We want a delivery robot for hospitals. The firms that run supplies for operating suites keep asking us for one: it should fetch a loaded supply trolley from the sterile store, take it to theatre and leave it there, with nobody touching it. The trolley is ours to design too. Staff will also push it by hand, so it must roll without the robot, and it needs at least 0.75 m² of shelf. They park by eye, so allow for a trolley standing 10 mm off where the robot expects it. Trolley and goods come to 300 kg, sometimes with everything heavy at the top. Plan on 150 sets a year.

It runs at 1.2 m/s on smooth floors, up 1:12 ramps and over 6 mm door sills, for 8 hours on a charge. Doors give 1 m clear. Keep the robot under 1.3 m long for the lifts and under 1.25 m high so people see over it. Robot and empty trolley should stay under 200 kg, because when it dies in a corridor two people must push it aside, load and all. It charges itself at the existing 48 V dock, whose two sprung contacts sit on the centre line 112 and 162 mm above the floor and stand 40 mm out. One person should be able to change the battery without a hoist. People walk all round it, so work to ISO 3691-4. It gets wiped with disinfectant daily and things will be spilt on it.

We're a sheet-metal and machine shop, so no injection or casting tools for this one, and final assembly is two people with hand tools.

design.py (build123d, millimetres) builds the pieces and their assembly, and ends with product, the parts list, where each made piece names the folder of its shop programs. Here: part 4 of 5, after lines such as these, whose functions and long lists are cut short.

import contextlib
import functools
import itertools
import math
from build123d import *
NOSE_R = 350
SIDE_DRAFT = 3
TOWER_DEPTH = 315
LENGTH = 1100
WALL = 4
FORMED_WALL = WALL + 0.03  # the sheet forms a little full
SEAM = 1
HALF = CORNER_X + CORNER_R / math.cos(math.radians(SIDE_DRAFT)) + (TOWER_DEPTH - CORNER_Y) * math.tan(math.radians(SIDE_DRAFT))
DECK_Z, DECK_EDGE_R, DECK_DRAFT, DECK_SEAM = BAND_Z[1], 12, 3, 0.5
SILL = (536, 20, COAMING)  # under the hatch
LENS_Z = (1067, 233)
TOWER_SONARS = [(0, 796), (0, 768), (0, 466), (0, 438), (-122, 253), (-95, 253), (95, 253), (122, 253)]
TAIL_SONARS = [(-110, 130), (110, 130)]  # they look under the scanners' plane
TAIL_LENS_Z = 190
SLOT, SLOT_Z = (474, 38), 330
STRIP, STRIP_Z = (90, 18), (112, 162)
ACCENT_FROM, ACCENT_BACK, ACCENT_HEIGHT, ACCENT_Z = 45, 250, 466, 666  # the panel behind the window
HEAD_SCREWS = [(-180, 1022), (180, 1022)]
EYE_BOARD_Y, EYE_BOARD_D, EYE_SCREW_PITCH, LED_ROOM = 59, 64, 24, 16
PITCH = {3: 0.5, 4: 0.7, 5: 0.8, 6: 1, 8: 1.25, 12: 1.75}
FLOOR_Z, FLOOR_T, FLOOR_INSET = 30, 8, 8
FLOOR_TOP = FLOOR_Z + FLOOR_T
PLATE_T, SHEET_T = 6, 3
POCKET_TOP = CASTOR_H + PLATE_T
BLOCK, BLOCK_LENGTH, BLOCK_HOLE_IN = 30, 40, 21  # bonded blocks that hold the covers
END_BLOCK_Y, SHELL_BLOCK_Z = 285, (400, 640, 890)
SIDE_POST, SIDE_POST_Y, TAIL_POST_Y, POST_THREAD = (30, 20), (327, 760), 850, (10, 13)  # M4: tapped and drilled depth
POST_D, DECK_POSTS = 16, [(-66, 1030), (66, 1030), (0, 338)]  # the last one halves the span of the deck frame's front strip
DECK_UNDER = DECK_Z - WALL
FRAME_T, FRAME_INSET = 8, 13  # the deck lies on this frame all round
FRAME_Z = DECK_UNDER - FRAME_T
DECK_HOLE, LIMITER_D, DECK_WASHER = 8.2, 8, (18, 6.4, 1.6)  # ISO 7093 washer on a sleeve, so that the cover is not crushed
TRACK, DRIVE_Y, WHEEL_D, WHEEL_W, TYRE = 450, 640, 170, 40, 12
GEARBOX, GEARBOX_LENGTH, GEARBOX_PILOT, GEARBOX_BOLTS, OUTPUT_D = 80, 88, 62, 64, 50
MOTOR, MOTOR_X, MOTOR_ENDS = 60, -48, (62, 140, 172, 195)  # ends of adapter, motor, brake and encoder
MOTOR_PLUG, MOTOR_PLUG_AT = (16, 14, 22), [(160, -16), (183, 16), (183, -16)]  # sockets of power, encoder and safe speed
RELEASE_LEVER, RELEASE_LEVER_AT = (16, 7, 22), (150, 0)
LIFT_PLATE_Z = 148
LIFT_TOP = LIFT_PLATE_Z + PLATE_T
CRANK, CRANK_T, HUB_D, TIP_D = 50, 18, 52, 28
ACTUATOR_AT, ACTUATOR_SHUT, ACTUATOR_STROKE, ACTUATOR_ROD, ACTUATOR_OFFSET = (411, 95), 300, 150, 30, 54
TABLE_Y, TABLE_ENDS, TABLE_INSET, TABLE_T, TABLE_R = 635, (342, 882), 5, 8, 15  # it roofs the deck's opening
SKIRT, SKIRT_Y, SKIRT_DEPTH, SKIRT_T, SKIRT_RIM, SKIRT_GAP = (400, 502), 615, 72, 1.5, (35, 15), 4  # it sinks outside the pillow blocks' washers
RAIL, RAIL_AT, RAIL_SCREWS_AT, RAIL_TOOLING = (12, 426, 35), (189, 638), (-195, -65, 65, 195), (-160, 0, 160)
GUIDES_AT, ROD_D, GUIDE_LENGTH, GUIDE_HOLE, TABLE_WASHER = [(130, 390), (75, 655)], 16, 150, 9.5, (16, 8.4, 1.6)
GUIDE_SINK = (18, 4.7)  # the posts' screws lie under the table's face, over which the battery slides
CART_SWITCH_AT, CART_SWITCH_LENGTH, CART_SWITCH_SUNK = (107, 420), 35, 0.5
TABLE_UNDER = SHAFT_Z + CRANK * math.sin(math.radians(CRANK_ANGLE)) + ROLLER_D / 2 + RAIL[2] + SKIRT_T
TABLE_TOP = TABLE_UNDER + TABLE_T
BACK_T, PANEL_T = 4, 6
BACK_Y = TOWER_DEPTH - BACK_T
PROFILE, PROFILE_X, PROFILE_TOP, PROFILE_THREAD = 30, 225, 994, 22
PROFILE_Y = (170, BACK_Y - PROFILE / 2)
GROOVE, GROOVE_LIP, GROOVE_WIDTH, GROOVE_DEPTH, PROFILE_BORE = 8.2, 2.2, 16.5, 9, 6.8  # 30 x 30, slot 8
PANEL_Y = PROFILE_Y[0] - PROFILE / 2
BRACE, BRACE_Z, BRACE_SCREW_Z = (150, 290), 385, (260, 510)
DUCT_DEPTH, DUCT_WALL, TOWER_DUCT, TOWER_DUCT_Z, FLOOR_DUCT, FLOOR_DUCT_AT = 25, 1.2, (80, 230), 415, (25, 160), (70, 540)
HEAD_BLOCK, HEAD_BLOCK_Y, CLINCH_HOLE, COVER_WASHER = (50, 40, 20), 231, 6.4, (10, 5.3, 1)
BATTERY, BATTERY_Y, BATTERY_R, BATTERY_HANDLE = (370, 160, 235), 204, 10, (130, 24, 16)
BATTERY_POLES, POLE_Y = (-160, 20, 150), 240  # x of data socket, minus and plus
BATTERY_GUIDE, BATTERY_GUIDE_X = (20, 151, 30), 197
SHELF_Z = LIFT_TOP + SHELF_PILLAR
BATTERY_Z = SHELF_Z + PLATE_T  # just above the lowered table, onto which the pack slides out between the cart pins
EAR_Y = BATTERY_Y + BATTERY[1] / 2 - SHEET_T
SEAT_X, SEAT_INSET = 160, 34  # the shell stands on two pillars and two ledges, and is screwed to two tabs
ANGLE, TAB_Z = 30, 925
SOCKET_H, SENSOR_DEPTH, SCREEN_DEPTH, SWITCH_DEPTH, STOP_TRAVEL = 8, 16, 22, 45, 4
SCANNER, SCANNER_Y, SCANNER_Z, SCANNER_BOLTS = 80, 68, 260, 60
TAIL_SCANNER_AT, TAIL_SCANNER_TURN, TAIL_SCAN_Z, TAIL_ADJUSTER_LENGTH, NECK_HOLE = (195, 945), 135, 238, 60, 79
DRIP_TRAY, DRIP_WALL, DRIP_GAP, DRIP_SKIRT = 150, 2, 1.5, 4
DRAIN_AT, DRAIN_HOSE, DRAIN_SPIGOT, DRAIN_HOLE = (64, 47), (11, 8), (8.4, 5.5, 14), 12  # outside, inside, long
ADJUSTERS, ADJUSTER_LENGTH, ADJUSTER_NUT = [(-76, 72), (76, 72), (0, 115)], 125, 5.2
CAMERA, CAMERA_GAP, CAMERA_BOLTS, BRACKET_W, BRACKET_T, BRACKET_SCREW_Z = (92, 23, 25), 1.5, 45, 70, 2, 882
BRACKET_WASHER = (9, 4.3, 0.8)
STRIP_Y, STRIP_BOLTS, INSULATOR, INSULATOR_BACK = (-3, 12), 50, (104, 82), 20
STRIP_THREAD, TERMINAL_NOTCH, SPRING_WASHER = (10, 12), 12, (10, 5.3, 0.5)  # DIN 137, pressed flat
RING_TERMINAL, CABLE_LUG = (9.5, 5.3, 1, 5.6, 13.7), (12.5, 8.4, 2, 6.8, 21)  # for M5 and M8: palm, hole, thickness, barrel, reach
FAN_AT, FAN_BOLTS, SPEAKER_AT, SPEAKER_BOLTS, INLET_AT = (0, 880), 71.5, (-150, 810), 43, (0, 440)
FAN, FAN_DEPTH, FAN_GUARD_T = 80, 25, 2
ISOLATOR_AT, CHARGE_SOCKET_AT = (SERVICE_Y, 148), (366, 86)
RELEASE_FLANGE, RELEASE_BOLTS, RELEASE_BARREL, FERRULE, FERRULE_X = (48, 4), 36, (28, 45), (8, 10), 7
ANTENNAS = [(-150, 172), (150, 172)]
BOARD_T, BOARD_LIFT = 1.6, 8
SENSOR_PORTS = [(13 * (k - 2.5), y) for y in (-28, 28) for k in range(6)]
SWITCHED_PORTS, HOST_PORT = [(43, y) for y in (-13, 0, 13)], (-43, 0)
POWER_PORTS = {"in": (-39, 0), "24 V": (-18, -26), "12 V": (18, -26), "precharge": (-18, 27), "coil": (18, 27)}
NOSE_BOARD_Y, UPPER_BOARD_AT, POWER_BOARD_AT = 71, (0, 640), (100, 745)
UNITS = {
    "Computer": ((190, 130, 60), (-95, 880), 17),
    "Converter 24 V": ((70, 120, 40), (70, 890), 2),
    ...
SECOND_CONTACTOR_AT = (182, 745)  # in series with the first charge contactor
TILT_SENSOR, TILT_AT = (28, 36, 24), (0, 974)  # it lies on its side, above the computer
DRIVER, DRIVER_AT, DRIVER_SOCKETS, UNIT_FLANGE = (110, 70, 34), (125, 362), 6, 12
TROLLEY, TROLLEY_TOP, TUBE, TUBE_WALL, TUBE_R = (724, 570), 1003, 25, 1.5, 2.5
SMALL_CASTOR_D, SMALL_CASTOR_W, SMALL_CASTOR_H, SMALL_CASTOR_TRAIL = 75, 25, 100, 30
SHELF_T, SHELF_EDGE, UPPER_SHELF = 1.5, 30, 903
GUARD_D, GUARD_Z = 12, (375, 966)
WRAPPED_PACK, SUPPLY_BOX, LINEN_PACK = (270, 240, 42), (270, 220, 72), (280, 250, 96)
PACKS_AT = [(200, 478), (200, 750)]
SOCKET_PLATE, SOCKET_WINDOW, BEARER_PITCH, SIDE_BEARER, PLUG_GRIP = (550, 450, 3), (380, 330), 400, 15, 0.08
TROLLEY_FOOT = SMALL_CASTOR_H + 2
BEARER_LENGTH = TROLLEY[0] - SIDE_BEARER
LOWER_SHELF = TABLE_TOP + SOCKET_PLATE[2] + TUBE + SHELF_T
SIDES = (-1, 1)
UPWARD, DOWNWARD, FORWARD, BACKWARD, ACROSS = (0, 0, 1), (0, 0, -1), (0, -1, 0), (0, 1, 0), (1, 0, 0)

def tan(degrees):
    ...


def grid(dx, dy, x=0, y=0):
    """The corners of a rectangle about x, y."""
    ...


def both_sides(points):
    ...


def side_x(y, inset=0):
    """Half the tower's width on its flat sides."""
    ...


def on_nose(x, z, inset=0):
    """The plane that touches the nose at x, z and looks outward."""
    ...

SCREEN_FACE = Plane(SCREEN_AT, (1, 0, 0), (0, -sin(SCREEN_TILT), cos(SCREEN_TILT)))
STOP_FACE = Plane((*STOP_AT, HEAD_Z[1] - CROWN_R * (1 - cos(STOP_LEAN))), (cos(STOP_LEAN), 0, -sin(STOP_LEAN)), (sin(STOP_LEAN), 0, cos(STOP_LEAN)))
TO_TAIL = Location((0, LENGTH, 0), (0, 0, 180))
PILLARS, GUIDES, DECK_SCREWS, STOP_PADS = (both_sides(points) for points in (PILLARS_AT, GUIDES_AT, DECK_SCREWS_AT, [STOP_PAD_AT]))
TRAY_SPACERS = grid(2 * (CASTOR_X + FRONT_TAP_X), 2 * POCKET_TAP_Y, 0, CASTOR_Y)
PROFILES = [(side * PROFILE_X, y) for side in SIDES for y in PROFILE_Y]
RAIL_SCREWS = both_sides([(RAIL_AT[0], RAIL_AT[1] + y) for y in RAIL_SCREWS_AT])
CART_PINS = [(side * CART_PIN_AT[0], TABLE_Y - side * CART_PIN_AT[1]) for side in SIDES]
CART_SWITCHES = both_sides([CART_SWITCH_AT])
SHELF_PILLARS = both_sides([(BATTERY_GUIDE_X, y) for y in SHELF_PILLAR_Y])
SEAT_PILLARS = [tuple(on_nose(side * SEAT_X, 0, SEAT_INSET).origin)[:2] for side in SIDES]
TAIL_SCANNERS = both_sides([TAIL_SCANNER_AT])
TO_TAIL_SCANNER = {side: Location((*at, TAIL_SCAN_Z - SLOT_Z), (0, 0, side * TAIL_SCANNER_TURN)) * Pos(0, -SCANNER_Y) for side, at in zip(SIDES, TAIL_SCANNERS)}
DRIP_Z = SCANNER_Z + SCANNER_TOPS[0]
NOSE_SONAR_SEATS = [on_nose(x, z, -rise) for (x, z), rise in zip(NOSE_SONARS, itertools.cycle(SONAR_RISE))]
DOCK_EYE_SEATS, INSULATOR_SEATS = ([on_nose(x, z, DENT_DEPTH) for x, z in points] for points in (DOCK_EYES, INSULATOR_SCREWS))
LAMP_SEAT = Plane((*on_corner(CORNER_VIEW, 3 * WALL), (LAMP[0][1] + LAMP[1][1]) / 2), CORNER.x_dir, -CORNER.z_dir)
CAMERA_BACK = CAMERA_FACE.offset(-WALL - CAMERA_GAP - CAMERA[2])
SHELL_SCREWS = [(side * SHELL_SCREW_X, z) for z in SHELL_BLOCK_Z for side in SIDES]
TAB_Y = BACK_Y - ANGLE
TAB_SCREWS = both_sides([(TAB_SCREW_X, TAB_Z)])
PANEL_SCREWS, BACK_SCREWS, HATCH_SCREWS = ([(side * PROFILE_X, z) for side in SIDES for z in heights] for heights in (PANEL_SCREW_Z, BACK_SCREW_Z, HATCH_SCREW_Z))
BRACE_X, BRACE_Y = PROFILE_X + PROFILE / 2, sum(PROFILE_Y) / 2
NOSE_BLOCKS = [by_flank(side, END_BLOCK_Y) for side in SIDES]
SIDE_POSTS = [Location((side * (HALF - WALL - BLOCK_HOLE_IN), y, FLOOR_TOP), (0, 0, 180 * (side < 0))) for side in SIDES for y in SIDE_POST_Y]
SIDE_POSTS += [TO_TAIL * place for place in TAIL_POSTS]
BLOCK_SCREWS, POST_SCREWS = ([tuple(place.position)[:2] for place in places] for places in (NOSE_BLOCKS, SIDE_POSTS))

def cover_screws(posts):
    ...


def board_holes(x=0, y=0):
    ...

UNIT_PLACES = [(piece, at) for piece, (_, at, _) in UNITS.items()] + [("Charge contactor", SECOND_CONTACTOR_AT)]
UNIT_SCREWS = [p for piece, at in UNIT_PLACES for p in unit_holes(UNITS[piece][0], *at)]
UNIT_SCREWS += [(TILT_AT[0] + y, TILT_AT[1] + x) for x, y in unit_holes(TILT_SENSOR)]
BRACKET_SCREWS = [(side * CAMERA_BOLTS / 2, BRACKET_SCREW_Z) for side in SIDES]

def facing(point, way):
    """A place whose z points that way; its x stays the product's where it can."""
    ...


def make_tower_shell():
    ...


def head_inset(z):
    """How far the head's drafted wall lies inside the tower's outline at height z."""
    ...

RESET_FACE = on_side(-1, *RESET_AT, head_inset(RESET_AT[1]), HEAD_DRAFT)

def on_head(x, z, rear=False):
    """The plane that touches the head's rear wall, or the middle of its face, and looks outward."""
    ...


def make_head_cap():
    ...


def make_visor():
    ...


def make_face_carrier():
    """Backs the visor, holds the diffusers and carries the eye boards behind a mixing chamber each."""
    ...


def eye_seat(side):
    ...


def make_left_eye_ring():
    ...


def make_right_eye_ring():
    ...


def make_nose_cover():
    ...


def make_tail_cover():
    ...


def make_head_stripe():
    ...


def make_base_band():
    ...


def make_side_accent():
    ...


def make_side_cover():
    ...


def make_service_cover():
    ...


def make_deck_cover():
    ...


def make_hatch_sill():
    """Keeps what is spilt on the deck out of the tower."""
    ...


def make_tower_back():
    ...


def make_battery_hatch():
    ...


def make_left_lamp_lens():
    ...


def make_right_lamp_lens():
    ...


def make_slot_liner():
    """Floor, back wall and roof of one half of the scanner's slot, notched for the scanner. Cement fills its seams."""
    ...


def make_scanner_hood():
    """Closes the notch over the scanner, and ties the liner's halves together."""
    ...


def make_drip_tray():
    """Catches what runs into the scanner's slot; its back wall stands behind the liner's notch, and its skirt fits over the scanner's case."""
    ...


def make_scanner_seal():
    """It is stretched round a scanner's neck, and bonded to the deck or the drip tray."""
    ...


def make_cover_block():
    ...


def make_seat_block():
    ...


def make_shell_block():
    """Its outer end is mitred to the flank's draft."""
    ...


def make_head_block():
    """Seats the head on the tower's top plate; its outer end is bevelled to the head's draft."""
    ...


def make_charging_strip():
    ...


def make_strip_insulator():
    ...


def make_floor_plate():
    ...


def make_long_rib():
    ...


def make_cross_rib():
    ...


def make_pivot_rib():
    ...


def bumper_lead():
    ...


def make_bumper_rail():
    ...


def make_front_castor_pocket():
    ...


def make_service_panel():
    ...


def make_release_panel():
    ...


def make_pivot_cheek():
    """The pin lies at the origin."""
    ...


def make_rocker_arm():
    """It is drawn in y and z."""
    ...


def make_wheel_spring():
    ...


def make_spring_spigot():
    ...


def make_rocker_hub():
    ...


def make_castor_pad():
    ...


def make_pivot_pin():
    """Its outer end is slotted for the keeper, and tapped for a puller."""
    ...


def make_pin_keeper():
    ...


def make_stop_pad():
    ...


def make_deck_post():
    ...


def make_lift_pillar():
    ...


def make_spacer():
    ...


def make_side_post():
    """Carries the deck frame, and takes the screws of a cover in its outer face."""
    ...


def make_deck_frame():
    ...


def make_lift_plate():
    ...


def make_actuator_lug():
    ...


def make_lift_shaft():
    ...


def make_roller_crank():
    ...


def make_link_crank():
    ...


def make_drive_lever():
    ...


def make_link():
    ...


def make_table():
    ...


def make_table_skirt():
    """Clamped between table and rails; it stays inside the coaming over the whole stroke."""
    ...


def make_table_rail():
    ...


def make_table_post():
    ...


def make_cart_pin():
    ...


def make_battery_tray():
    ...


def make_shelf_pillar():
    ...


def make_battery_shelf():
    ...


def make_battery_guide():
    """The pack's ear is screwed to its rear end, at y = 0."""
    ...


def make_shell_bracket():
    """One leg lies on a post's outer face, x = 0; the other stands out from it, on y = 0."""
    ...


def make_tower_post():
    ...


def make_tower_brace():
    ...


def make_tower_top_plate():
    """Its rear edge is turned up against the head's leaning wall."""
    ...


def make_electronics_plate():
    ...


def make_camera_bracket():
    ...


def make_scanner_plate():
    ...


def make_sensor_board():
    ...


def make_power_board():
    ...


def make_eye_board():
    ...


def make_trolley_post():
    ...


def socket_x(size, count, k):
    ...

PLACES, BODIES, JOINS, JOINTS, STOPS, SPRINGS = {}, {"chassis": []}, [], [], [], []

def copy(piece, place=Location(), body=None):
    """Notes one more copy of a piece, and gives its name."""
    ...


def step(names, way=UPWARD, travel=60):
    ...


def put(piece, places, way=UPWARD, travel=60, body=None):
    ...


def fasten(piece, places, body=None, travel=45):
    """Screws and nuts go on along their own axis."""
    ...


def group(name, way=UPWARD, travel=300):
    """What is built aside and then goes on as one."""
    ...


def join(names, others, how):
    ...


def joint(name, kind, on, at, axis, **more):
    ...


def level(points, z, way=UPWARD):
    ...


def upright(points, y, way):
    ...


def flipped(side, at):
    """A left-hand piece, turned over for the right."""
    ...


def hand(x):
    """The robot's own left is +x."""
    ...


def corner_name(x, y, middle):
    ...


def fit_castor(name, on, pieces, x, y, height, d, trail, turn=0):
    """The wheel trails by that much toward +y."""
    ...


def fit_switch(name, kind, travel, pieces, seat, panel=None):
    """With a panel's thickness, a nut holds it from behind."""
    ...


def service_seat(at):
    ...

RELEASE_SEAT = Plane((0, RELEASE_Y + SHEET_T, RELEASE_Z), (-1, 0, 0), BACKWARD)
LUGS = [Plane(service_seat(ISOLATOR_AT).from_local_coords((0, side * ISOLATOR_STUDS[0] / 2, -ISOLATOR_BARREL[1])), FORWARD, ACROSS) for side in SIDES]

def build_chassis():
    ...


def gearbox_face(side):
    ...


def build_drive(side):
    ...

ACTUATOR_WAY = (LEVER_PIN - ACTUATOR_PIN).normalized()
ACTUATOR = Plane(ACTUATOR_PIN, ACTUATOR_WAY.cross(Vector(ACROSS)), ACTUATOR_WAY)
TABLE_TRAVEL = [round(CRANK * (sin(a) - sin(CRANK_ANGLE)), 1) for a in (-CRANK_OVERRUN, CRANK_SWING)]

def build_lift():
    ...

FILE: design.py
def build_table():
    table = joint("table", "slide", "chassis", (*GUIDES[0], LIFT_TOP), UPWARD, range=TABLE_TRAVEL, lifts_off=True)
    with group("lift table"):
        put("Table", [(0, 0, TABLE_UNDER)], body=table)
        put("Table skirt", [(0, SKIRT_Y, TABLE_UNDER)], DOWNWARD, body=table)
        put("Table rail", level(both_sides([RAIL_AT]), TABLE_UNDER - SKIRT_T), DOWNWARD, 100, table)
        fasten("Countersunk screw M6x20", level(RAIL_SCREWS, TABLE_TOP), table)
        # The posts float in their holes; their screws are tightened from above once the bushes have lined them up
        fasten("Table post", level(GUIDES, TABLE_UNDER, DOWNWARD), table)
        fasten("Button screw M8x16", level(GUIDES, TABLE_TOP - GUIDE_SINK[1]), table)
        fasten("Cart pin", level(CART_PINS, TABLE_TOP), table)
        fasten("Washer M8", level(CART_PINS, TABLE_UNDER, DOWNWARD), table)
        fasten("Button screw M8x20", level(CART_PINS, TABLE_UNDER - TABLE_WASHER[2], DOWNWARD), table)
        fasten("Cart switch", level(CART_SWITCHES, TABLE_TOP - CART_SWITCH_SUNK), table)
        fasten("Thin nut M12", level(CART_SWITCHES, TABLE_UNDER, DOWNWARD), table)


def fit_board(piece, seat):
    spots = [seat * Pos(x, y) for x, y in board_holes()]
    fasten("Standoff", spots)
    put(piece, [seat * Pos(0, 0, BOARD_LIFT)], tuple(Plane(seat).z_dir))
    fasten("Cap screw M3x6", [spot * Pos(0, 0, BOARD_LIFT + BOARD_T) for spot in spots])


NOSE_BOARD = facing((0, NOSE_BOARD_Y, LIFT_TOP), UPWARD)
UPPER_BOARD, = upright([UPPER_BOARD_AT], PANEL_Y - PANEL_T, FORWARD)
POWER_SEAT, = upright([POWER_BOARD_AT], PANEL_Y, BACKWARD)
HEAD_SEATS = [on_head(x, z, rear=True).location for x, z in HEAD_SCREWS]


def on_flank(side, z, out):
    """The places of a brace's screws at one height, that far outside the posts."""
    return [facing((side * (BRACE_X + out), y, z), (side, 0, 0)) for y in PROFILE_Y]


def fit_scanner(name, place, rod, length, foot, thickness, way=UPWARD):
    """On three threaded rods that stand in a plate or hang from it, by which it is levelled."""
    rods, z, up = [tuple((place * Pos(p)).position)[:2] for p in ADJUSTERS], SCANNER_Z - SHEET_T / 2 + place.position.Z, way[2]
    fasten(rod, level(rods, foot + up * length, way))
    for height in (foot + up * thickness, z - up * (SHEET_T / 2 + ADJUSTER_NUT)):
        fasten("Nut M6", level(rods, height, way), travel=length)
    with group(name, way, 40 if up > 0 else 110):
        put("Scanner plate", [place * Pos(0, 0, SCANNER_Z - SHEET_T)])
        unit = put("Scanner", [place * Pos(0, SCANNER_Y, SCANNER_Z)])
        fasten("Cap screw M4x10", [place * seat for seat in level(grid(SCANNER_BOLTS, SCANNER_BOLTS, 0, SCANNER_Y), SCANNER_Z - SHEET_T, DOWNWARD)])
    fasten("Nut M6", level(rods, z + up * SHEET_T / 2, way))
    return unit


def fit_drain(unit):
    tray = put("Drip tray", [(0, 0, DRIP_Z)], travel=80)
    join(unit + put("Scanner seal", [(0, SCANNER_Y, DRIP_Z + DRIP_WALL)], travel=80), tray, "glue")  # sealant, which peels off for service
    join(put("Drain hose", [(*DRAIN_AT, FLOOR_Z)], DOWNWARD, 280), tray, "press")


def shell_brackets():
    """On each rear post, a ledge under a block of the shell and a tab behind another."""
    ledge = SHELL_BLOCK_Z[1] - BLOCK / 2
    return [[Plane((side * BRACE_X, PROFILE_Y[1], ledge), (side, 0, 0), (0, side, 0)) for side in SIDES],
            [Plane((side * BRACE_X, TAB_Y, TAB_Z), (side, 0, 0), (0, 0, side)) for side in SIDES]]


def bracket_screws(pair, out):
    return [facing(seat.from_local_coords((out, ANGLE / 2, 0)), seat.x_dir) for seat in pair]


def build_tower():
    put("Spacer", level(TRAY_SPACERS, POCKET_TOP))
    with group("tower frame"):
        put("Battery tray", [(0, 0, LIFT_PLATE_Z)])
        put("Shelf pillar", level(SHELF_PILLARS + SEAT_PILLARS, LIFT_TOP))
        fasten("Button screw M6x16", level(SHELF_PILLARS + SEAT_PILLARS, LIFT_PLATE_Z, DOWNWARD))
        put("Tower post", level(PROFILES, LIFT_TOP))
        fasten("Cap screw M8x20", level(PROFILES, LIFT_PLATE_Z, DOWNWARD))
        for z in BRACE_SCREW_Z:
            put("Slot nut", [place for side in SIDES for place in on_flank(side, z, -GROOVE_LIP)], travel=800)
        for screws, y, way in ((HATCH_SCREWS, BACK_Y - GROOVE_LIP, BACKWARD), (BACK_SCREWS, BACK_Y - GROOVE_LIP, BACKWARD), (PANEL_SCREWS, PANEL_Y + GROOVE_LIP, FORWARD)):
            for k in (0, 1):
                put("Slot nut", upright(screws[k::2], y, way), travel=800)
        for pair in shell_brackets():
            put("Slot nut", bracket_screws(pair, -GROOVE_LIP), travel=800)
            put("Shell bracket", pair, BACKWARD)
            fasten("Button screw M5x10", bracket_screws(pair, SHEET_T))
        for side in SIDES:
            brace = fasten("Tower brace", [facing((side * BRACE_X, BRACE_Y, BRACE_Z), (side, 0, 0))])
            fasten("Button screw M5x10", [place for z in BRACE_SCREW_Z for place in on_flank(side, z, SHEET_T)])
            join(fasten("Tower duct", [facing((side * BRACE_X, BRACE_Y, TOWER_DUCT_Z), (-side, 0, 0))]), brace, "glue")
        top = put("Tower top plate", [Location()])
        join(fasten("Clinch nut", [seat * facing((0, 0, -WALL - SHEET_T), DOWNWARD) for seat in HEAD_SEATS]), top, "press")
        join(put("Grommet strip", [(0, BRACE_Y, PROFILE_TOP)]), top, "snap")
        fasten("Cap screw M8x20", level(PROFILES, PROFILE_TOP + SHEET_T))
        fasten("Antenna", level(ANTENNAS, PROFILE_TOP + SHEET_T))
        fasten("Nut M6", level(ANTENNAS, PROFILE_TOP, DOWNWARD))
    fasten("Cap screw M6x30", level(TRAY_SPACERS, LIFT_TOP))
    put("Battery shelf", [(0, 0, SHELF_Z)], [[0, 0, 20], [0, 200, 0]])
    put("Battery guide", level(both_sides([(BATTERY_GUIDE_X, EAR_Y)]), BATTERY_Z + BATTERY_GUIDE[2] / 2), BACKWARD, 200)
    fasten("Cap screw M6x50", level(SHELF_PILLARS, BATTERY_Z + BATTERY_GUIDE[2]), travel=60)
    with group("electronics", FORWARD):
        put("Electronics plate", [facing((0, PANEL_Y, 0), FORWARD)])
        for piece, at in UNIT_PLACES:
            put(piece, upright([at], PANEL_Y, BACKWARD), BACKWARD, 100)
        put("Tilt sensor", [place * Rot(0, 0, 90) for place in upright([TILT_AT], PANEL_Y, BACKWARD)], BACKWARD, 100)
        fasten("Cap screw M4x10", upright(UNIT_SCREWS, PANEL_Y + SHEET_T, BACKWARD))
        fit_board("Power board", POWER_SEAT)
        fit_board("Sensor board", UPPER_BOARD)
        with group("depth camera", FORWARD, 60):
            put("Camera bracket", [Location()])
            put("Depth camera", [CAMERA_BACK], tuple(CAMERA_BACK.z_dir))
            fasten("Cap screw M3x6", [CAMERA_BACK.location * facing((x, 0, -BRACKET_T), DOWNWARD) for x, _ in BRACKET_SCREWS])
        for piece, out in (("Washer M4", BRACKET_T), ("Cap screw M4x8", BRACKET_T + BRACKET_WASHER[2])):
            fasten(piece, upright(BRACKET_SCREWS, PANEL_Y - PANEL_T - out, FORWARD))
    fasten("Button screw M5x12", upright(PANEL_SCREWS, PANEL_Y - PANEL_T, FORWARD))
    fit_board("Sensor board", NOSE_BOARD)
    fit_drain(fit_scanner("front scanner", Location(), "Adjuster", ADJUSTER_LENGTH, LIFT_PLATE_Z, PLATE_T))


def fit_sensors(pieces, seats, cover):
    for seat in seats:
        join(step([copy(piece, seat) for piece in pieces], tuple(Plane(seat).z_dir), 30)[:1], cover, "snap")


def fit_inserts(blocks, places):
    for block, insert in zip(blocks, fasten("Insert M5", places)):
        join([insert], [block], "press")  # knurled, and melted in with a hot tip


def screw_cover(places, length):
    fasten("Washer M5", places)
    fasten(f"Button screw M5x{length}", [place * Pos(0, 0, COVER_WASHER[2]) for place in places])


def line_slot():
    halves = [put("Slot liner", [flipped(side, (0, 0, SLOT_Z))], BACKWARD, 320)[0] for side in SIDES]
    join(put("Scanner hood", [(0, 0, SLOT_Z + SLOT[1] / 2 + WALL)]), halves, "glue")
    return halves


SONAR, CAMERA_HEAD, DOCK_EYE = ("Sonar sleeve", "Sonar head"), ("Camera sleeve", "Camera lens"), ("Dock eye sleeve", "Dock eye lens")
TERMINALS = [Plane((0, STRIP_Y[1], z), (0, 0, side), BACKWARD) for side, z in zip(SIDES, STRIP_Z)]
LAMP_SEATS = {1: LAMP_SEAT, -1: Plane(*[Vector(-v.X, v.Y, v.Z) for v in (LAMP_SEAT.origin, LAMP_SEAT.x_dir, LAMP_SEAT.z_dir)])}


def ports(points, place=Location()):
    return [place * on_nose(x, z).location for x, z in points]


def build_base_covers():
    with group("nose", [[0, -8, 0], [0, 0, 36], [0, -350, 0]]):  # its blocks pass over the bumper
        cover = put("Nose cover", [Location()])
        blocks = put("Cover block", NOSE_BLOCKS, DOWNWARD)
        join(blocks, cover, "glue")
        fit_inserts(blocks, [place * facing((0, 0, 0), DOWNWARD) for place in NOSE_BLOCKS])
        for side, seat in LAMP_SEATS.items():
            lens = put(hand(side).title() + " lamp lens", [Location()], tuple(seat.z_dir), 30)
            join(lens, cover, "glue")
            join(fasten("Corner lamp", [seat]), lens, "glue")
        join(put("Base band", [Location()]), cover, "glue")
        with group("charging block", BACKWARD, 40):
            put("Strip insulator", [Location()])
            put("Charging strip", upright([(0, z) for z in STRIP_Z], STRIP_Y[1], BACKWARD), FORWARD)
            fasten("Button screw M5x16", upright(both_sides([(STRIP_BOLTS / 2, z) for z in STRIP_Z]), INSULATOR_BACK, BACKWARD))
            # Each terminal is clamped metal to metal by a screw of its own, which goes in dry
            for piece, out in (("Ring terminal", 0), ("Spring washer M5", RING_TERMINAL[2]), ("Button screw M5x10", RING_TERMINAL[2] + SPRING_WASHER[2])):
                fasten(piece, [seat.offset(out) for seat in TERMINALS])
        fasten("Tapping screw 4.2x16", INSULATOR_SEATS)
        fit_sensors(SONAR, [seat.location for seat in NOSE_SONAR_SEATS], cover)
        fit_sensors(DOCK_EYE, [seat.location for seat in DOCK_EYE_SEATS], cover)
    fasten("Countersunk screw M5x16", level(BLOCK_SCREWS, FLOOR_Z, DOWNWARD))
    with group("deck frame", travel=120):
        put("Deck frame", [(0, 0, FRAME_Z)])
        for side, place in TO_TAIL_SCANNER.items():
            fit_scanner(hand(side) + " scanner", place, "Tail adjuster", TAIL_ADJUSTER_LENGTH, DECK_UNDER - SEAM, FRAME_T - SEAM, DOWNWARD)
    fasten("Countersunk screw M6x20", level(POST_SCREWS + DECK_POSTS, DECK_UNDER))
    deck = put("Deck cover", [TO_TAIL], travel=120)
    fasten("Compression limiter", level(DECK_SCREWS, DECK_UNDER))
    fasten("Large washer", level(DECK_SCREWS, DECK_Z))
    fasten("Button screw M6x16", level(DECK_SCREWS, DECK_Z + DECK_WASHER[2]))
    join(put("Scanner seal", level(TAIL_SCANNERS, DECK_Z)), deck, "glue")
    join(put("Hatch sill", [(0, BACK_Y + SILL[1] / 2, DECK_Z)]), deck, "glue")
    with group("tail", BACKWARD, 350):
        cover = put("Tail cover", [TO_TAIL])
        fit_sensors(SONAR, ports(TAIL_SONARS, TO_TAIL), cover)
        fit_sensors(CAMERA_HEAD, ports([(0, TAIL_LENS_Z)], TO_TAIL), cover)
    for side, piece in zip(SIDES, ("Service cover", "Side cover")):
        put(piece, [facing((side * (HALF - WALL / 2), 0, 0), ACROSS)], (side, 0, 0))
    fasten("Countersunk screw M4x12", cover_screws(SIDE_POSTS))


def build_tower_covers():
    with group("tower front", FORWARD, 350):
        shell = put("Tower shell", [Location()])
        trim = put("Side accent", [flipped(side, (0, 0, ACCENT_Z)) for side in SIDES], BACKWARD, 300)
        trim += put("Head stripe", [Location()])
        trim += line_slot()
        for screws, y in ((TAB_SCREWS, TAB_Y), (SHELL_SCREWS, BACK_Y)):
            blocks = put("Shell block", [flipped(x, (x, y - BLOCK / 2, z)) for x, z in screws], BACKWARD)
            join(blocks, shell, "glue")
            fit_inserts(blocks, upright(screws, y, BACKWARD))
        flat = NOSE_R - math.sqrt((NOSE_R - WALL) ** 2 - (BLOCK / 2) ** 2)
        trim += put("Seat block", [on_nose(side * SEAT_X, SHELF_Z + BLOCK / 2, flat + BLOCK_LENGTH) for side in SIDES], BACKWARD)
        join(trim, shell, "glue")
        fit_sensors(SONAR, ports(TOWER_SONARS), shell)
        fit_sensors(CAMERA_HEAD, ports([(0, LENS_Z[1])]), shell)
    fasten("Button screw M5x10", upright(TAB_SCREWS, TAB_Y + SHEET_T, BACKWARD))
    with group("tower rear", BACKWARD, 100):
        put("Tower back", [facing((0, TOWER_DEPTH, 0), FORWARD)])
        fasten("Fan", upright([FAN_AT], BACK_Y, FORWARD))
        fasten("Finger guard", upright([FAN_AT], BACK_Y - FAN_DEPTH, FORWARD))
        fasten("Button screw M4x10", upright(grid(FAN_BOLTS, FAN_BOLTS, *FAN_AT), BACK_Y - FAN_DEPTH - FAN_GUARD_T, FORWARD))
        fasten("Speaker", upright([SPEAKER_AT], BACK_Y, FORWARD))
        fasten("Button screw M4x10", upright(grid(FAN_BOLTS, FAN_BOLTS, *FAN_AT) + grid(SPEAKER_BOLTS, SPEAKER_BOLTS, *SPEAKER_AT), TOWER_DEPTH, BACKWARD))
    screw_cover(upright(BACK_SCREWS + SHELL_SCREWS[2:], TOWER_DEPTH, BACKWARD), 12)
    with group("head", travel=120):
        cap = put("Head cap", [Location()])
        with group("face", BACKWARD, 60):
            carrier = put("Face carrier", [Location()])
            for side in SIDES:
                join(put(hand(side).title() + " eye ring", [Location()], FORWARD), carrier, "glue")
                seat = eye_seat(side).location
                put("Eye board", [seat * facing((0, 0, BOARD_T), DOWNWARD)], BACKWARD)
                fasten("Tapping screw 2.9x9.5", [seat * Pos(0, k * EYE_SCREW_PITCH / 2, BOARD_T) for k in SIDES])
        join(cap + put("Visor", [Location()], FORWARD), carrier, "glue")
        fit_sensors(CAMERA_HEAD, [on_head(0, LENS_Z[0]).location], cap)
        join(fasten("Screen", [SCREEN_FACE]), cap, "glue")
        fit_switch("stop button", "slide", STOP_TRAVEL, ("Stop button body", "Stop button head"), STOP_FACE, FORMED_WALL)
        fit_switch("reset button", "slide", STOP_TRAVEL, ("Push button body", "Push button head"), RESET_FACE, FORMED_WALL)
        z = PROFILE_TOP + SHEET_T + HEAD_BLOCK[2] / 2
        seats = [Location((side * side_x(HEAD_BLOCK_Y, WALL + head_inset(z)), HEAD_BLOCK_Y, z), (0, 0, 90 - side * (90 + SIDE_DRAFT))) for side in SIDES]
        join(put("Head block", seats, DOWNWARD), cap, "glue")
    screw_cover(HEAD_SEATS, 10)


def fit_battery():
    put("Battery", [(0, BATTERY_Y, BATTERY_Z)], BACKWARD, 250)
    fasten("Button screw M6x16", upright(both_sides([(BATTERY_GUIDE_X, BATTERY_Z + BATTERY_GUIDE[2] / 2)]), EAR_Y + SHEET_T, BACKWARD))
    put("Battery hatch", [facing((0, TOWER_DEPTH, 0), FORWARD)], [[0, 20, 0], [0, 0, 80], [0, LENGTH, 0]])
    screw_cover(upright(HATCH_SCREWS + SHELL_SCREWS[:2], TOWER_DEPTH, BACKWARD), 12)


def build_shelf(name, z, cart):
    """A folded pan on a frame of four tubes, TIG-welded like all of the trolley."""
    under = z - SHELF_T - TUBE / 2
    with group(name, travel=150):
        shelf = put("Shelf", [(0, TABLE_Y, z)], body=cart)
        sides = put("Side bearer", upright([(side * TROLLEY[0] / 2, under) for side in SIDES], TABLE_Y - (TROLLEY[1] - TUBE) / 2, BACKWARD), DOWNWARD, body=cart)
        bearers = put("Bearer", [facing((-BEARER_LENGTH / 2, TABLE_Y + side * BEARER_PITCH / 2, under), ACROSS) for side in SIDES], DOWNWARD, body=cart)
    join(sides + bearers, shelf, "weld")
    join(bearers, sides, "weld")
    return shelf, sides, bearers

def build_trolley():
    # It only lies on the table: below the height drawn it stays on its own castors while the table sinks on
    cart = joint("trolley", "slide", "table", (*CART_PINS[0], TABLE_TOP), UPWARD, range=[0, CRANK], loose=True)
    feet = grid(*TROLLEY, 0, TABLE_Y)
    with group("supply trolley", travel=320):
        lower, lower_sides, bearers = build_shelf("lower shelf", LOWER_SHELF, cart)
        with group("socket", DOWNWARD, 60):
            plate = put("Socket plate", [(0, TABLE_Y, TABLE_TOP)], body=cart)
            join(put("Pin funnel", level(CART_PINS, TABLE_TOP), body=cart), plate, "weld")
        join(bearers, plate, "weld")
        posts = put("Trolley post", level(feet, TROLLEY_FOOT), travel=250, body=cart)
        upper, upper_sides, _ = build_shelf("upper shelf", UPPER_SHELF, cart)
        for k, post in enumerate(posts):
            join([post], lower + upper + [lower_sides[k // 2], upper_sides[k // 2]], "weld")
        for z in GUARD_Z:
            for piece, a, b in (("Long guard rail", 0, 2), ("Long guard rail", 1, 3), ("Short guard rail", 0, 1), ("Short guard rail", 2, 3)):
                way = (Vector(feet[b]) - Vector(feet[a])).normalized()
                join(put(piece, [facing(Vector(*feet[a], z) + way * TUBE / 2, way)], body=cart), [posts[a], posts[b]], "weld")
        for piece, z, way in (("Tube plug", TROLLEY_TOP, UPWARD), ("Threaded tube insert", TROLLEY_FOOT, DOWNWARD)):
            for post, end in zip(posts, fasten(piece, level(feet, z, way), cart)):
                join([end], [post], "press")
        for x, y in feet:
            fit_castor(corner_name(x, y, TABLE_Y) + " trolley", cart, ("Trolley castor head", "Trolley castor fork", "Trolley castor wheel"),
                       x, y, SMALL_CASTOR_H, SMALL_CASTOR_D, -SMALL_CASTOR_TRAIL)
    wrapped = put("Wrapped pack", [(*PACKS_AT[0], UPPER_SHELF)], travel=150, body=cart)
    join(wrapped + put("Linen pack", [(*PACKS_AT[1], UPPER_SHELF)], travel=150, body=cart), ["Shelf-2"], "rests")
    join(put("Supply box", [(*PACKS_AT[0], UPPER_SHELF + WRAPPED_PACK[2])], travel=150, body=cart), wrapped, "rests")


build_chassis()
build_drive(-1)
build_drive(1)
build_lift()
build_tower()
build_base_covers()
build_tower_covers()
fit_battery()
build_table()
build_trolley()


# ---------------------------------------------------------------- harness

# Outside the ducts, ties on adhesive bases hold the cables every 100 mm and beside each plug, and the leads to covers
# have 300 mm to spare; neither ties nor spare loops are drawn
CABLES = []
BEND = 3.5  # radius, in diameters
PLUS, MINUS = (6, "red rubber"), (6, "black rubber")  # 10 mm2
CHARGE_PLUS, CHARGE_MINUS = (4, "red rubber"), (4, "black rubber")  # 4 mm2
DRIVE, SUPPLY = (7, "orange rubber"), (5, "black rubber")  # thin-walled cores of 2.5 and of 1 mm2, in a sleeve
PAIR = (4, "grey rubber")  # 2 x 0.34 mm2
SAFE, DATA, SIGNAL = (4, "yellow rubber"), (4, "blue rubber"), (3, "grey rubber")  # screened, of several cores
BOWDEN = (5, "black plastic")  # pull wires of the brakes' hand release


def at(point, way, body="chassis"):
    """A terminal, or a point that a lead passes on its way out from one."""
    return [(body, Vector(point), Vector(way))]


def behind(seat, depth, x=0):
    seat = seat if isinstance(seat, Plane) else Plane(seat)
    return at(seat.from_local_coords((x, 0, -depth)), -seat.z_dir)


def socket(unit, k, place=None):
    size, usual, count = UNITS[unit]
    x, z = place or usual
    return at((x + socket_x(size, count, k), PANEL_Y + size[2] + SOCKET_H, z), BACKWARD)


def tilt_port(side):
    """The upper or the lower socket of the tilt sensor."""
    return at((TILT_AT[0], PANEL_Y + TILT_SENSOR[2] + SOCKET_H, TILT_AT[1] + side * TILT_SENSOR[0] / 4), BACKWARD)


def driver(side, k):
    """Sockets count from the middle of the robot outward."""
    return at((side * (DRIVER_AT[0] + socket_x(DRIVER, DRIVER_SOCKETS, k)), DRIVER_AT[1], FLOOR_TOP + DRIVER[2] + SOCKET_H), UPWARD)


def header(seat, port):
    return at((seat * Pos(*port, BOARD_LIFT + BOARD_T)).position, Plane(seat).z_dir)


def pole(k):
    return at((BATTERY_POLES[k], POLE_Y, BATTERY_Z + BATTERY[2] + 10), UPWARD)


def sensor(point, place=Location()):
    return behind(*ports([point], place), SENSOR_DEPTH)


def bumper(place):
    lead = Plane(place * bumper_lead())
    return at(lead.origin, lead.z_dir)


def crimp(seat, terminal):
    *_, barrel, reach = terminal
    return at(seat.from_local_coords((reach, 0, barrel / 2)), seat.x_dir)


def release_contact():
    return at(RELEASE_SEAT.from_local_coords((0, -9, -RELEASE_BARREL[1])), FORWARD)


def scanner(side, place=Location()):
    return behind(place * facing((side * SCANNER / 2, SCANNER_Y + 20, SCANNER_Z + 22), (-side, 0, 0)), 0)


def over_wheel(side):
    """A rear scanner's outer lead rises to the deck frame, and is tied along it well above the tyre."""
    return scanner(-side, TO_TAIL_SCANNER[side]) + at((side * (TRACK / 2 + 5), TAIL_POST_Y - 10, FRAME_Z - SAFE[0]), FORWARD)


def cart_switch(k):
    """Its lead hangs from the table in a loop that follows the stroke, and leaves under the skirt."""
    x, y = CART_SWITCHES[k]
    return at((x, y, TABLE_TOP - CART_SWITCH_SUNK - CART_SWITCH_LENGTH), DOWNWARD, "table") + at((x, y - 45, LIFT_TOP + 11), FORWARD)


def on_gearmotor(side, u, v):
    """A lead from the motor's inner side, tied to the gearbox."""
    body, start = hand(side) + " suspension", gearbox_face(side).from_local_coords((u - MOTOR_PLUG[0] / 2, v, -GEARBOX_LENGTH - 6))
    return at(start, FORWARD, body) + at((start.X, DRIVE_Y - 25, start.Z), FORWARD, body)


def speed_lead(side):
    """It leaves the encoder next to the rocker's pivot, where it hardly moves."""
    body, face, turn = hand(side) + " suspension", gearbox_face(side), BEND * SAFE[0]
    plug = face.from_local_coords((*MOTOR_PLUG_AT[2], MOTOR_X - MOTOR / 2 - MOTOR_PLUG[2]))
    return at(plug, -face.z_dir, body) + at(plug + (Vector(FORWARD) - face.z_dir) * turn, FORWARD, body)


def actuator_lead():
    gland = ACTUATOR.from_local_coords((0, ACTUATOR_OFFSET, 17))
    return at(gland, -ACTUATOR_WAY, "actuator swing") + at((gland.X, gland.Y - 80, 65), FORWARD)


def lay(kind, start, between, end):
    points = start + between + [(body, point, -way) for body, point, way in end[::-1]]
    CABLES.append({"d": kind[0], "finish": kind[1], "through": [[body, [round(v, 2) for v in point], [round(v, 3) for v in way]] for body, point, way in points]})


def wire(kind, start, end, moves):
    """A cable tied along the frame in straight runs: "y250" runs to y = 250, and a bare "y" until level with the far end."""
    radius = BEND * kind[0]
    first, last = (point + way * (radius + 12) for _, point, way in (start[-1], end[-1]))
    corners = [start[-1][1], first]
    for move in moves.split():
        corners.append(Vector([float(move[1:] or goal) if axis == move[0] else now for axis, now, goal in zip("xyz", corners[-1], last)]))
    corners.append(end[-1][1])
    between = []
    for before, corner, after in zip(corners, corners[1:], corners[2:]):
        into, out = (corner - before).normalized(), (after - corner).normalized()
        if (reach := radius * tan(into.get_angle(out) / 2)) > 0.1:
            between += at(corner - into * reach, into) + at(corner + out * reach, out)
    lay(kind, start, between, end)


def bowden(side):
    """One free S-bend of radius 135 and 96 degrees in all from the release to a brake's lever: friction adds three tenths to the pull."""
    u, v = RELEASE_LEVER_AT
    start = RELEASE_SEAT.from_local_coords((-side * FERRULE_X, 0, -RELEASE_BARREL[1] - FERRULE[1]))
    end = gearbox_face(side).from_local_coords((u + RELEASE_LEVER[0] / 2, v, -GEARBOX_LENGTH - 6))
    chord = (end - start).normalized()
    turned = chord * 2 * chord.dot(Vector(FORWARD)) - Vector(FORWARD)
    lay(BOWDEN, at(start, FORWARD), at((start + end) / 2, turned), at(end, BACKWARD, hand(side) + " suspension"))


def motor_leads(side):
    """They arch over to the driver, and so follow the rocker."""
    for kind, plug, k in zip((DRIVE, DATA), MOTOR_PLUG_AT, (1, 0)):
        start, end = on_gearmotor(side, *plug), driver(side, k)
        past_actuator = at((start[0][1].X, ACTUATOR_AT[0] + 30, 105), FORWARD) if (side, kind) == (-1, DATA) else []
        lay(kind, start, past_actuator + at(end[0][1] + (0, 34, 40), FORWARD), end)


# Battery, fuse, isolator and contactors
wire(PLUS, pole(2), socket("Main fuse", 0), "x215 z x")
wire(PLUS, socket("Main fuse", 1), crimp(LUGS[0], CABLE_LUG), "x235 z245 x-160 y305 x z")
wire(PLUS, crimp(LUGS[1], CABLE_LUG), socket("Bus block", 9), "y320 z90 x-160 z165 y265 x-220 z565 x z")
wire(PLUS, socket("Bus block", 10), socket("Drive contactor", 1), "y260 z665 x z")
wire(PLUS, socket("Drive contactor", 0), socket("Bus block", 11), "z665 x105 z x")
wire(MINUS, pole(1), socket("Bus block", 4), "z565 x z")
wire(CHARGE_PLUS, crimp(TERMINALS[1], RING_TERMINAL), socket("Charge contactor", 2), "x30 z250 y200 x230 z y250 x")
wire(CHARGE_PLUS, socket("Charge contactor", 0), socket("Charge contactor", 2, SECOND_CONTACTOR_AT), "y250 z x")
wire(CHARGE_PLUS, socket("Charge contactor", 0, SECOND_CONTACTOR_AT), socket("Bus block", 7), "x z")
wire(CHARGE_MINUS, crimp(TERMINALS[0], RING_TERMINAL), socket("Bus block", 3), "x-55 z140 y155 x-235 y205 z575 y270 z x")
wire(SUPPLY, behind(service_seat(CHARGE_SOCKET_AT), SWITCH_DEPTH), socket("Bus block", 8), "y405 z145 y315 z180 y x-220 z550 x z")

# Power board and converters
wire(SUPPLY, socket("Bus block", 5), header(POWER_SEAT, POWER_PORTS["in"]), "y230 z655 y195 x z")
wire(SIGNAL, header(POWER_SEAT, POWER_PORTS["precharge"]), socket("Bus block", 6), "y230 x z")
wire(SUPPLY, header(POWER_SEAT, POWER_PORTS["24 V"]), socket("Converter 24 V", 1), "y240 x125 z x")
wire(SUPPLY, header(POWER_SEAT, POWER_PORTS["12 V"]), socket("Converter 12 V", 1), "y x z")
wire(SUPPLY, socket("Converter 24 V", 0), socket("Safety controller", 12), "y280 z835 x z")
wire(SUPPLY, socket("Converter 12 V", 0), socket("Computer", 14), "y x50 z840 x z")

# Drives
wire(DRIVE, socket("Bus block", 1), driver(-1, 2), "y250 x-225 z130 y305 x y")
wire(DRIVE, socket("Bus block", 2), driver(1, 2), "y250 z545 x225 z130 y300 x y")
wire(SUPPLY, socket("Bus block", 0), socket("Lift driver", 2), "y240 x")
wire(SUPPLY, socket("Lift driver", 3), actuator_lead(), "z570 x-235 y265 z y x")
wire(DATA, socket("Computer", 0), socket("Lift driver", 0), "y275 x-230 z640 x y240 z")
wire(DATA, socket("Lift driver", 1), driver(-1, 5), "y235 z560 x-235 z140 x y")
wire(DATA, driver(-1, 4), driver(1, 4), "z130 x100 y405 x y")
motor_leads(-1)
motor_leads(1)
bowden(-1)
bowden(1)

# Stop circuit
wire(SAFE, behind(STOP_FACE, SWITCH_DEPTH), socket("Safety controller", 6), "y300 x y265 z")
wire(PAIR, behind(RESET_FACE, SWITCH_DEPTH), socket("Safety controller", 10), "x-180 z985 y290 z x")
wire(PAIR, release_contact(), socket("Safety controller", 11), "y905 z140 x-95 y210 x-220 z670 x y z")
wire(SAFE, scanner(-1), socket("Safety controller", 0), "x-215 y140 z x-245 y x")
wire(SAFE, scanner(-1, TO_TAIL_SCANNER[-1]), socket("Safety controller", 13), "x-105 z160 y430 x-190 y295 z250 y x-220 z605 x z")
wire(SAFE, over_wheel(1), socket("Safety controller", 14), "y315 x200 y260 x230 z675 x z")
wire(SAFE, speed_lead(-1), socket("Safety controller", 15), "y705 z145 x-105 y200 x-230 z705 y235 x y265 z")
wire(SAFE, speed_lead(1), socket("Safety controller", 16), "y705 z145 x105 y200 x235 z y275 x")
wire(SIGNAL, bumper(Location()), socket("Safety controller", 5), "y100 z135 x-220 y245 z545 x-195 y275 z x")
wire(SIGNAL, bumper(TO_TAIL), socket("Safety controller", 1), "y858 z80 x-45 y675 x-75 z56 y400 x-195 y315 z160 y265 x-225 z710 x z")
wire(SAFE, socket("Safety controller", 2), driver(-1, 3), "z620 x-225 z155 x-255 y310 z125 x y")
wire(SAFE, socket("Safety controller", 3), driver(1, 3), "z680 y210 x220 z140 x y")
wire(SAFE, socket("Safety controller", 17), socket("Lift driver", 4), "z675 y x z")
wire(PAIR, socket("Safety controller", 7), socket("Drive contactor", 2), "y265 z x")
wire(PAIR, socket("Safety controller", 8), socket("Charge contactor", 1), "y275 z x")
wire(PAIR, socket("Safety controller", 20), socket("Charge contactor", 1, SECOND_CONTACTOR_AT), "y275 z705 y x z")
wire(PAIR, socket("Drive contactor", 3), socket("Safety controller", 18), "y270 x z")
wire(PAIR, socket("Charge contactor", 3), socket("Safety controller", 19), "z690 x y275 z")
wire(PAIR, socket("Charge contactor", 3, SECOND_CONTACTOR_AT), socket("Safety controller", 21), "y z705 x z")
wire(PAIR, socket("Safety controller", 9), header(POWER_SEAT, POWER_PORTS["coil"]), "z680 y220 x z")
wire(SAFE, socket("Safety controller", 4), tilt_port(1), "z805 x-117 z y290 x")
wire(DATA, tilt_port(-1), socket("Computer", 6), "x y z")

# Computer
wire(DATA, pole(0), socket("Computer", 1), "x-205 y285 z x y250")
wire(DATA, scanner(1), socket("Computer", 13), "x215 y140 z x245 y260 x")
wire(DATA, over_wheel(-1), socket("Computer", 15), "y315 x-185 y220 x-220 z790 x z850 y z")
wire(DATA, scanner(1, TO_TAIL_SCANNER[1]), socket("Computer", 16), "x90 z140 y205 x220 z x25 y x")
wire(DATA, behind(CAMERA_BACK, 0, BRACKET_W / 2 + 5), socket("Computer", 9), "y145 x z1005 y z")
wire(DATA, behind(SCREEN_FACE, SCREEN_DEPTH), socket("Computer", 7), "z1010 x-65 y255 z x")
wire(SIGNAL, behind(on_head(0, LENS_Z[0]), SENSOR_DEPTH), socket("Computer", 8), "y165 z1010 x y z")
wire(SIGNAL, sensor((0, LENS_Z[1])), socket("Computer", 3), "x-130 y205 x-220 z840 y260 x z")
wire(SIGNAL, sensor((0, TAIL_LENS_Z), TO_TAIL), socket("Computer", 12), "y895 z165 x45 y265 x220 z x")
wire(PAIR, at((SPEAKER_AT[0], BACK_Y - 30, SPEAKER_AT[1]), FORWARD), socket("Computer", 5), "x-180 z850 x z")
wire(SIGNAL, at((*ANTENNAS[0], PROFILE_TOP - 7), DOWNWARD), socket("Computer", 2), "z950 x-125 y x z")
wire(SIGNAL, at((*ANTENNAS[1], PROFILE_TOP - 7), DOWNWARD), socket("Computer", 10), "z955 x y250 z")
wire(DATA, header(NOSE_BOARD, HOST_PORT), socket("Computer", 4), "z240 y200 x-220 z850 y x z")
wire(DATA, header(UPPER_BOARD, HOST_PORT), socket("Computer", 11), "x-90 y145 z1005 y260 x z")

# Lower sensor board
wire(SIGNAL, behind(NOSE_SONAR_SEATS[0], SENSOR_DEPTH), header(NOSE_BOARD, SENSOR_PORTS[0]), "y70 z210 y x z")
wire(SIGNAL, behind(NOSE_SONAR_SEATS[1], SENSOR_DEPTH), header(NOSE_BOARD, SENSOR_PORTS[1]), "z180 x y20 z205 y")
wire(SIGNAL, behind(NOSE_SONAR_SEATS[2], SENSOR_DEPTH), header(NOSE_BOARD, SENSOR_PORTS[5]), "y80 z210 x y z")
wire(SIGNAL, behind(NOSE_SONAR_SEATS[3], SENSOR_DEPTH), header(NOSE_BOARD, SENSOR_PORTS[4]), "z180 y80 x z205 y")
wire(SIGNAL, behind(DOCK_EYE_SEATS[0], SENSOR_DEPTH), header(NOSE_BOARD, SENSOR_PORTS[2]), "x-60 y15 z x y")
wire(SIGNAL, behind(DOCK_EYE_SEATS[1], SENSOR_DEPTH), header(NOSE_BOARD, SENSOR_PORTS[8]), "y55 x25 y30 z y70 x y")
wire(SIGNAL, behind(DOCK_EYE_SEATS[2], SENSOR_DEPTH), header(NOSE_BOARD, SENSOR_PORTS[3]), "z145 y20 z x y")
wire(SIGNAL, sensor(TAIL_SONARS[0], TO_TAIL), header(NOSE_BOARD, SENSOR_PORTS[11]), "x z160 y125 z y")
wire(SIGNAL, sensor(TAIL_SONARS[1], TO_TAIL), header(NOSE_BOARD, SENSOR_PORTS[6]), "x z160 y125 z y")
wire(SIGNAL, cart_switch(0), header(NOSE_BOARD, SENSOR_PORTS[10]), "y315 x-55 y z190 x")
wire(SIGNAL, cart_switch(1), header(NOSE_BOARD, SENSOR_PORTS[7]), "y270 z x y")
wire(PAIR, at(LAMP_SEATS[1].offset(5).origin, LAMP_SEATS[1].z_dir), header(NOSE_BOARD, SWITCHED_PORTS[1]), "z220 y105 x y")
wire(PAIR, at(LAMP_SEATS[-1].offset(5).origin, LAMP_SEATS[-1].z_dir), header(NOSE_BOARD, SWITCHED_PORTS[2]), "z235 y x-130 z190 x")

# Upper sensor board
wire(SIGNAL, sensor(TOWER_SONARS[0]), header(UPPER_BOARD, SENSOR_PORTS[6]), "y x z")
wire(SIGNAL, sensor(TOWER_SONARS[1]), header(UPPER_BOARD, SENSOR_PORTS[11]), "y z x")
wire(SIGNAL, sensor(TOWER_SONARS[2]), header(UPPER_BOARD, SENSOR_PORTS[0]), "y x z")
wire(SIGNAL, sensor(TOWER_SONARS[3]), header(UPPER_BOARD, SENSOR_PORTS[5]), "y x z")
wire(SIGNAL, sensor(TOWER_SONARS[4]), header(UPPER_BOARD, SENSOR_PORTS[1]), "y120 x-215 y145 z590 x y z")
wire(SIGNAL, sensor(TOWER_SONARS[5]), header(UPPER_BOARD, SENSOR_PORTS[2]), "y95 z290 x-210 y145 z585 x y z")
wire(SIGNAL, sensor(TOWER_SONARS[6]), header(UPPER_BOARD, SENSOR_PORTS[3]), "y95 z290 x210 y145 z585 x y z")
wire(SIGNAL, sensor(TOWER_SONARS[7]), header(UPPER_BOARD, SENSOR_PORTS[4]), "y120 x215 y145 z590 x y z")
wire(PAIR, at(eye_seat(-1).offset(BOARD_T).origin, BACKWARD), header(UPPER_BOARD, SWITCHED_PORTS[2]), "y145 z y x")
wire(PAIR, at(eye_seat(1).offset(BOARD_T).origin, BACKWARD), header(UPPER_BOARD, SWITCHED_PORTS[1]), "y145 z y x")
wire(PAIR, at((FAN_AT[0] + FAN / 2, BACK_Y - 12, FAN_AT[1] - 25), ACROSS), header(UPPER_BOARD, SWITCHED_PORTS[0]), "x80 y210 z1005 y145 z y x")


# ---------------------------------------------------------------- the product

STEEL, STAINLESS, ALUMINIUM, SHEET_ALUMINIUM = "mild steel S235", "stainless steel 304", "aluminium 6061-T6", "aluminium 5052-H32"
WHITE, BLUE, BLACK = "#e4e4e6 plastic", "#1f1d63 plastic", "black plastic"
PLATE_CASTOR = "swivel castor, top plate 100 x 85, 100 x 32 polyurethane, 150 kg"
STEM_CASTOR = "swivel castor 75 x 25 polyurethane, stem M12 x 25, 100 kg"
DRIVE_WHEEL = "drive wheel 170 x 40, polyurethane on aluminium, 250 kg"
GEARMOTOR = "servo gear motor 48 V 400 W, right-angle planetary gearbox 20:1 with sealed output bearings, 24 V brake with hand release, 4096-line encoder with a separate sin/cos safety channel, PL d"
PILLOW_BLOCK = "pillow block UCP206, shaft 30, 42.9 high, bolts 121 apart, foot reamed for two dowels"
CAM_FOLLOWER = "cam follower needle bearing KR32, stud M12 x 1.5"
LINEAR_ACTUATOR = "electric linear actuator 48 V 6 A, 4000 N, 25 mm/s, stroke 150, self-locking, with end switches and Hall feedback"
ULTRASONIC = "ultrasonic range sensor 5 V in a push-in sleeve"
SMALL_CAMERA = "wide-angle camera, USB 5 V, in a push-in sleeve"
INFRARED = "infrared docking receiver 5 V in a push-in sleeve"
ISOLATOR = "battery isolator switch 48 V 100 A, flange 60 x 60, M8 studs"
RELEASE = "over-centre lever control, flange 48 x 48, 12 of pull, with equaliser, two lined Bowden cables and 1 NC monitoring contact"
PUSH_BUTTON = "one-piece flush push button for a 22 mm hole, 24 V, spring return, 1 NO"
STOP_BUTTON = "emergency stop button 22 mm, low 40 mm head, twist release, 2 NC"


def copies(piece, part):
    return [place * part for place in PLACES[piece]]


def made(folder, material, finish, **more):
    return {"folder": folder, "material": material, "finish": finish, **more}


def bought(name, material, finish, grams, its_threads=None):
    return {"bought": name, "material": material, "finish": finish, "grams": grams, **({"threads": its_threads} if its_threads else {})}


def threads(size, points, start, end, male=False, pitch=None):
    return [{"male": male, "d": size, "pitch": pitch or PITCH[size], "from": [x, y, start], "to": [x, y, end]} for x, y in points]


M22_BARREL = threads(22, [(0, 0)], 0, -16, male=True, pitch=1.5)

if __name__ == "__main__":
    assembly = Compound(children=[
        *copies("Tower shell", make_tower_shell()),  # Tower shell
        *copies("Head cap", make_head_cap()),  # Head cap
        *copies("Nose cover", make_nose_cover()),  # Nose cover
        *copies("Tail cover", make_tail_cover()),  # Tail cover
        *copies("Side cover", make_side_cover()),  # Side cover
        *copies("Service cover", make_service_cover()),  # Service cover
        *copies("Tower back", make_tower_back()),  # Tower back
        *copies("Battery hatch", make_battery_hatch()),  # Battery hatch
        *copies("Deck cover", make_deck_cover()),  # Deck cover
        *copies("Hatch sill", make_hatch_sill()),  # Hatch sill
        *copies("Head stripe", make_head_stripe()),  # Head stripe
        *copies("Base band", make_base_band()),  # Base band
        *copies("Side accent", make_side_accent()),  # Side accent
        *copies("Visor", make_visor()),  # Visor
        *copies("Face carrier", make_face_carrier()),  # Face carrier
        *copies("Left eye ring", make_left_eye_ring()),  # Left eye ring
        *copies("Right eye ring", make_right_eye_ring()),  # Right eye ring
        *copies("Left lamp lens", make_left_lamp_lens()),  # Left lamp lens
        *copies("Right lamp lens", make_right_lamp_lens()),  # Right lamp lens
        *copies("Slot liner", make_slot_liner()),  # Slot liner
        *copies("Scanner hood", make_scanner_hood()),  # Scanner hood
        *copies("Drip tray", make_drip_tray()),  # Drip tray
        *copies("Scanner seal", make_scanner_seal()),  # Scanner seal
        *copies("Cover block", make_cover_block()),  # Cover block
        *copies("Seat block", make_seat_block()),  # Seat block
        *copies("Shell block", make_shell_block()),  # Shell block
        *copies("Head block", make_head_block()),  # Head block
        *copies("Charging strip", make_charging_strip()),  # Charging strip
        *copies("Strip insulator", make_strip_insulator()),  # Strip insulator
        *copies("Floor plate", make_floor_plate()),  # Floor plate
        *copies("Long rib", make_long_rib()),  # Long rib
        *copies("Cross rib", make_cross_rib()),  # Cross rib
        *copies("Pivot rib", make_pivot_rib()),  # Pivot rib
        *copies("Pivot cheek", make_pivot_cheek()),  # Pivot cheek
        *copies("Bumper rail", make_bumper_rail()),  # Bumper rail
        *copies("Service panel", make_service_panel()),  # Service panel
        *copies("Release panel", make_release_panel()),  # Release panel
        *copies("Front castor pocket", make_front_castor_pocket()),  # Front castor pocket
        *copies("Lift plate", make_lift_plate()),  # Lift plate
        *copies("Actuator lug", make_actuator_lug()),  # Actuator lug
        *copies("Rocker arm", make_rocker_arm()),  # Rocker arm
        *copies("Rocker hub", make_rocker_hub()),  # Rocker hub
        *copies("Castor pad", make_castor_pad()),  # Castor pad
        *copies("Pivot pin", make_pivot_pin()),  # Pivot pin
        *copies("Pin keeper", make_pin_keeper()),  # Pin keeper
        *copies("Stop pad", make_stop_pad()),  # Stop pad
        *copies("Wheel spring", make_wheel_spring()),  # Wheel spring
        *copies("Spring spigot", make_spring_spigot()),  # Spring spigot
        *copies("Side post", make_side_post()),  # Side post
        *copies("Deck frame", make_deck_frame()),  # Deck frame
        *copies("Deck post", make_deck_post()),  # Deck post
        *copies("Lift pillar", make_lift_pillar()),  # Lift pillar
        *copies("Spacer", make_spacer()),  # Spacer
        *copies("Table post", make_table_post()),  # Table post
        *copies("Lift shaft", make_lift_shaft()),  # Lift shaft
        *copies("Roller crank", make_roller_crank()),  # Roller crank
        *copies("Link crank", make_link_crank()),  # Link crank
        *copies("Drive lever", make_drive_lever()),  # Drive lever
        *copies("Link", make_link()),  # Link
        *copies("Battery tray", make_battery_tray()),  # Battery tray
        *copies("Shelf pillar", make_shelf_pillar()),  # Shelf pillar
        *copies("Battery shelf", make_battery_shelf()),  # Battery shelf
        *copies("Battery guide", make_battery_guide()),  # Battery guide
        *copies("Table", make_table()),  # Table
        *copies("Table skirt", make_table_skirt()),  # Table skirt
        *copies("Table rail", make_table_rail()),  # Table rail
        *copies("Cart pin", make_cart_pin()),  # Cart pin
        *copies("Tower post", make_tower_post()),  # Tower post
        *copies("Tower brace", make_tower_brace()),  # Tower brace
        *copies("Shell bracket", make_shell_bracket()),  # Shell bracket
        *copies("Tower top plate", make_tower_top_plate()),  # Tower top plate
        *copies("Electronics plate", make_electronics_plate()),  # Electronics plate
        *copies("Camera bracket", make_camera_bracket()),  # Camera bracket
        *copies("Scanner plate", make_scanner_plate()),  # Scanner plate
        *copies("Sensor board", make_sensor_board()),  # Sensor board
        *copies("Power board", make_power_board()),  # Power board
        *copies("Eye board", make_eye_board()),  # Eye board
        *copies("Trolley post", make_trolley_post()),  # Trolley post
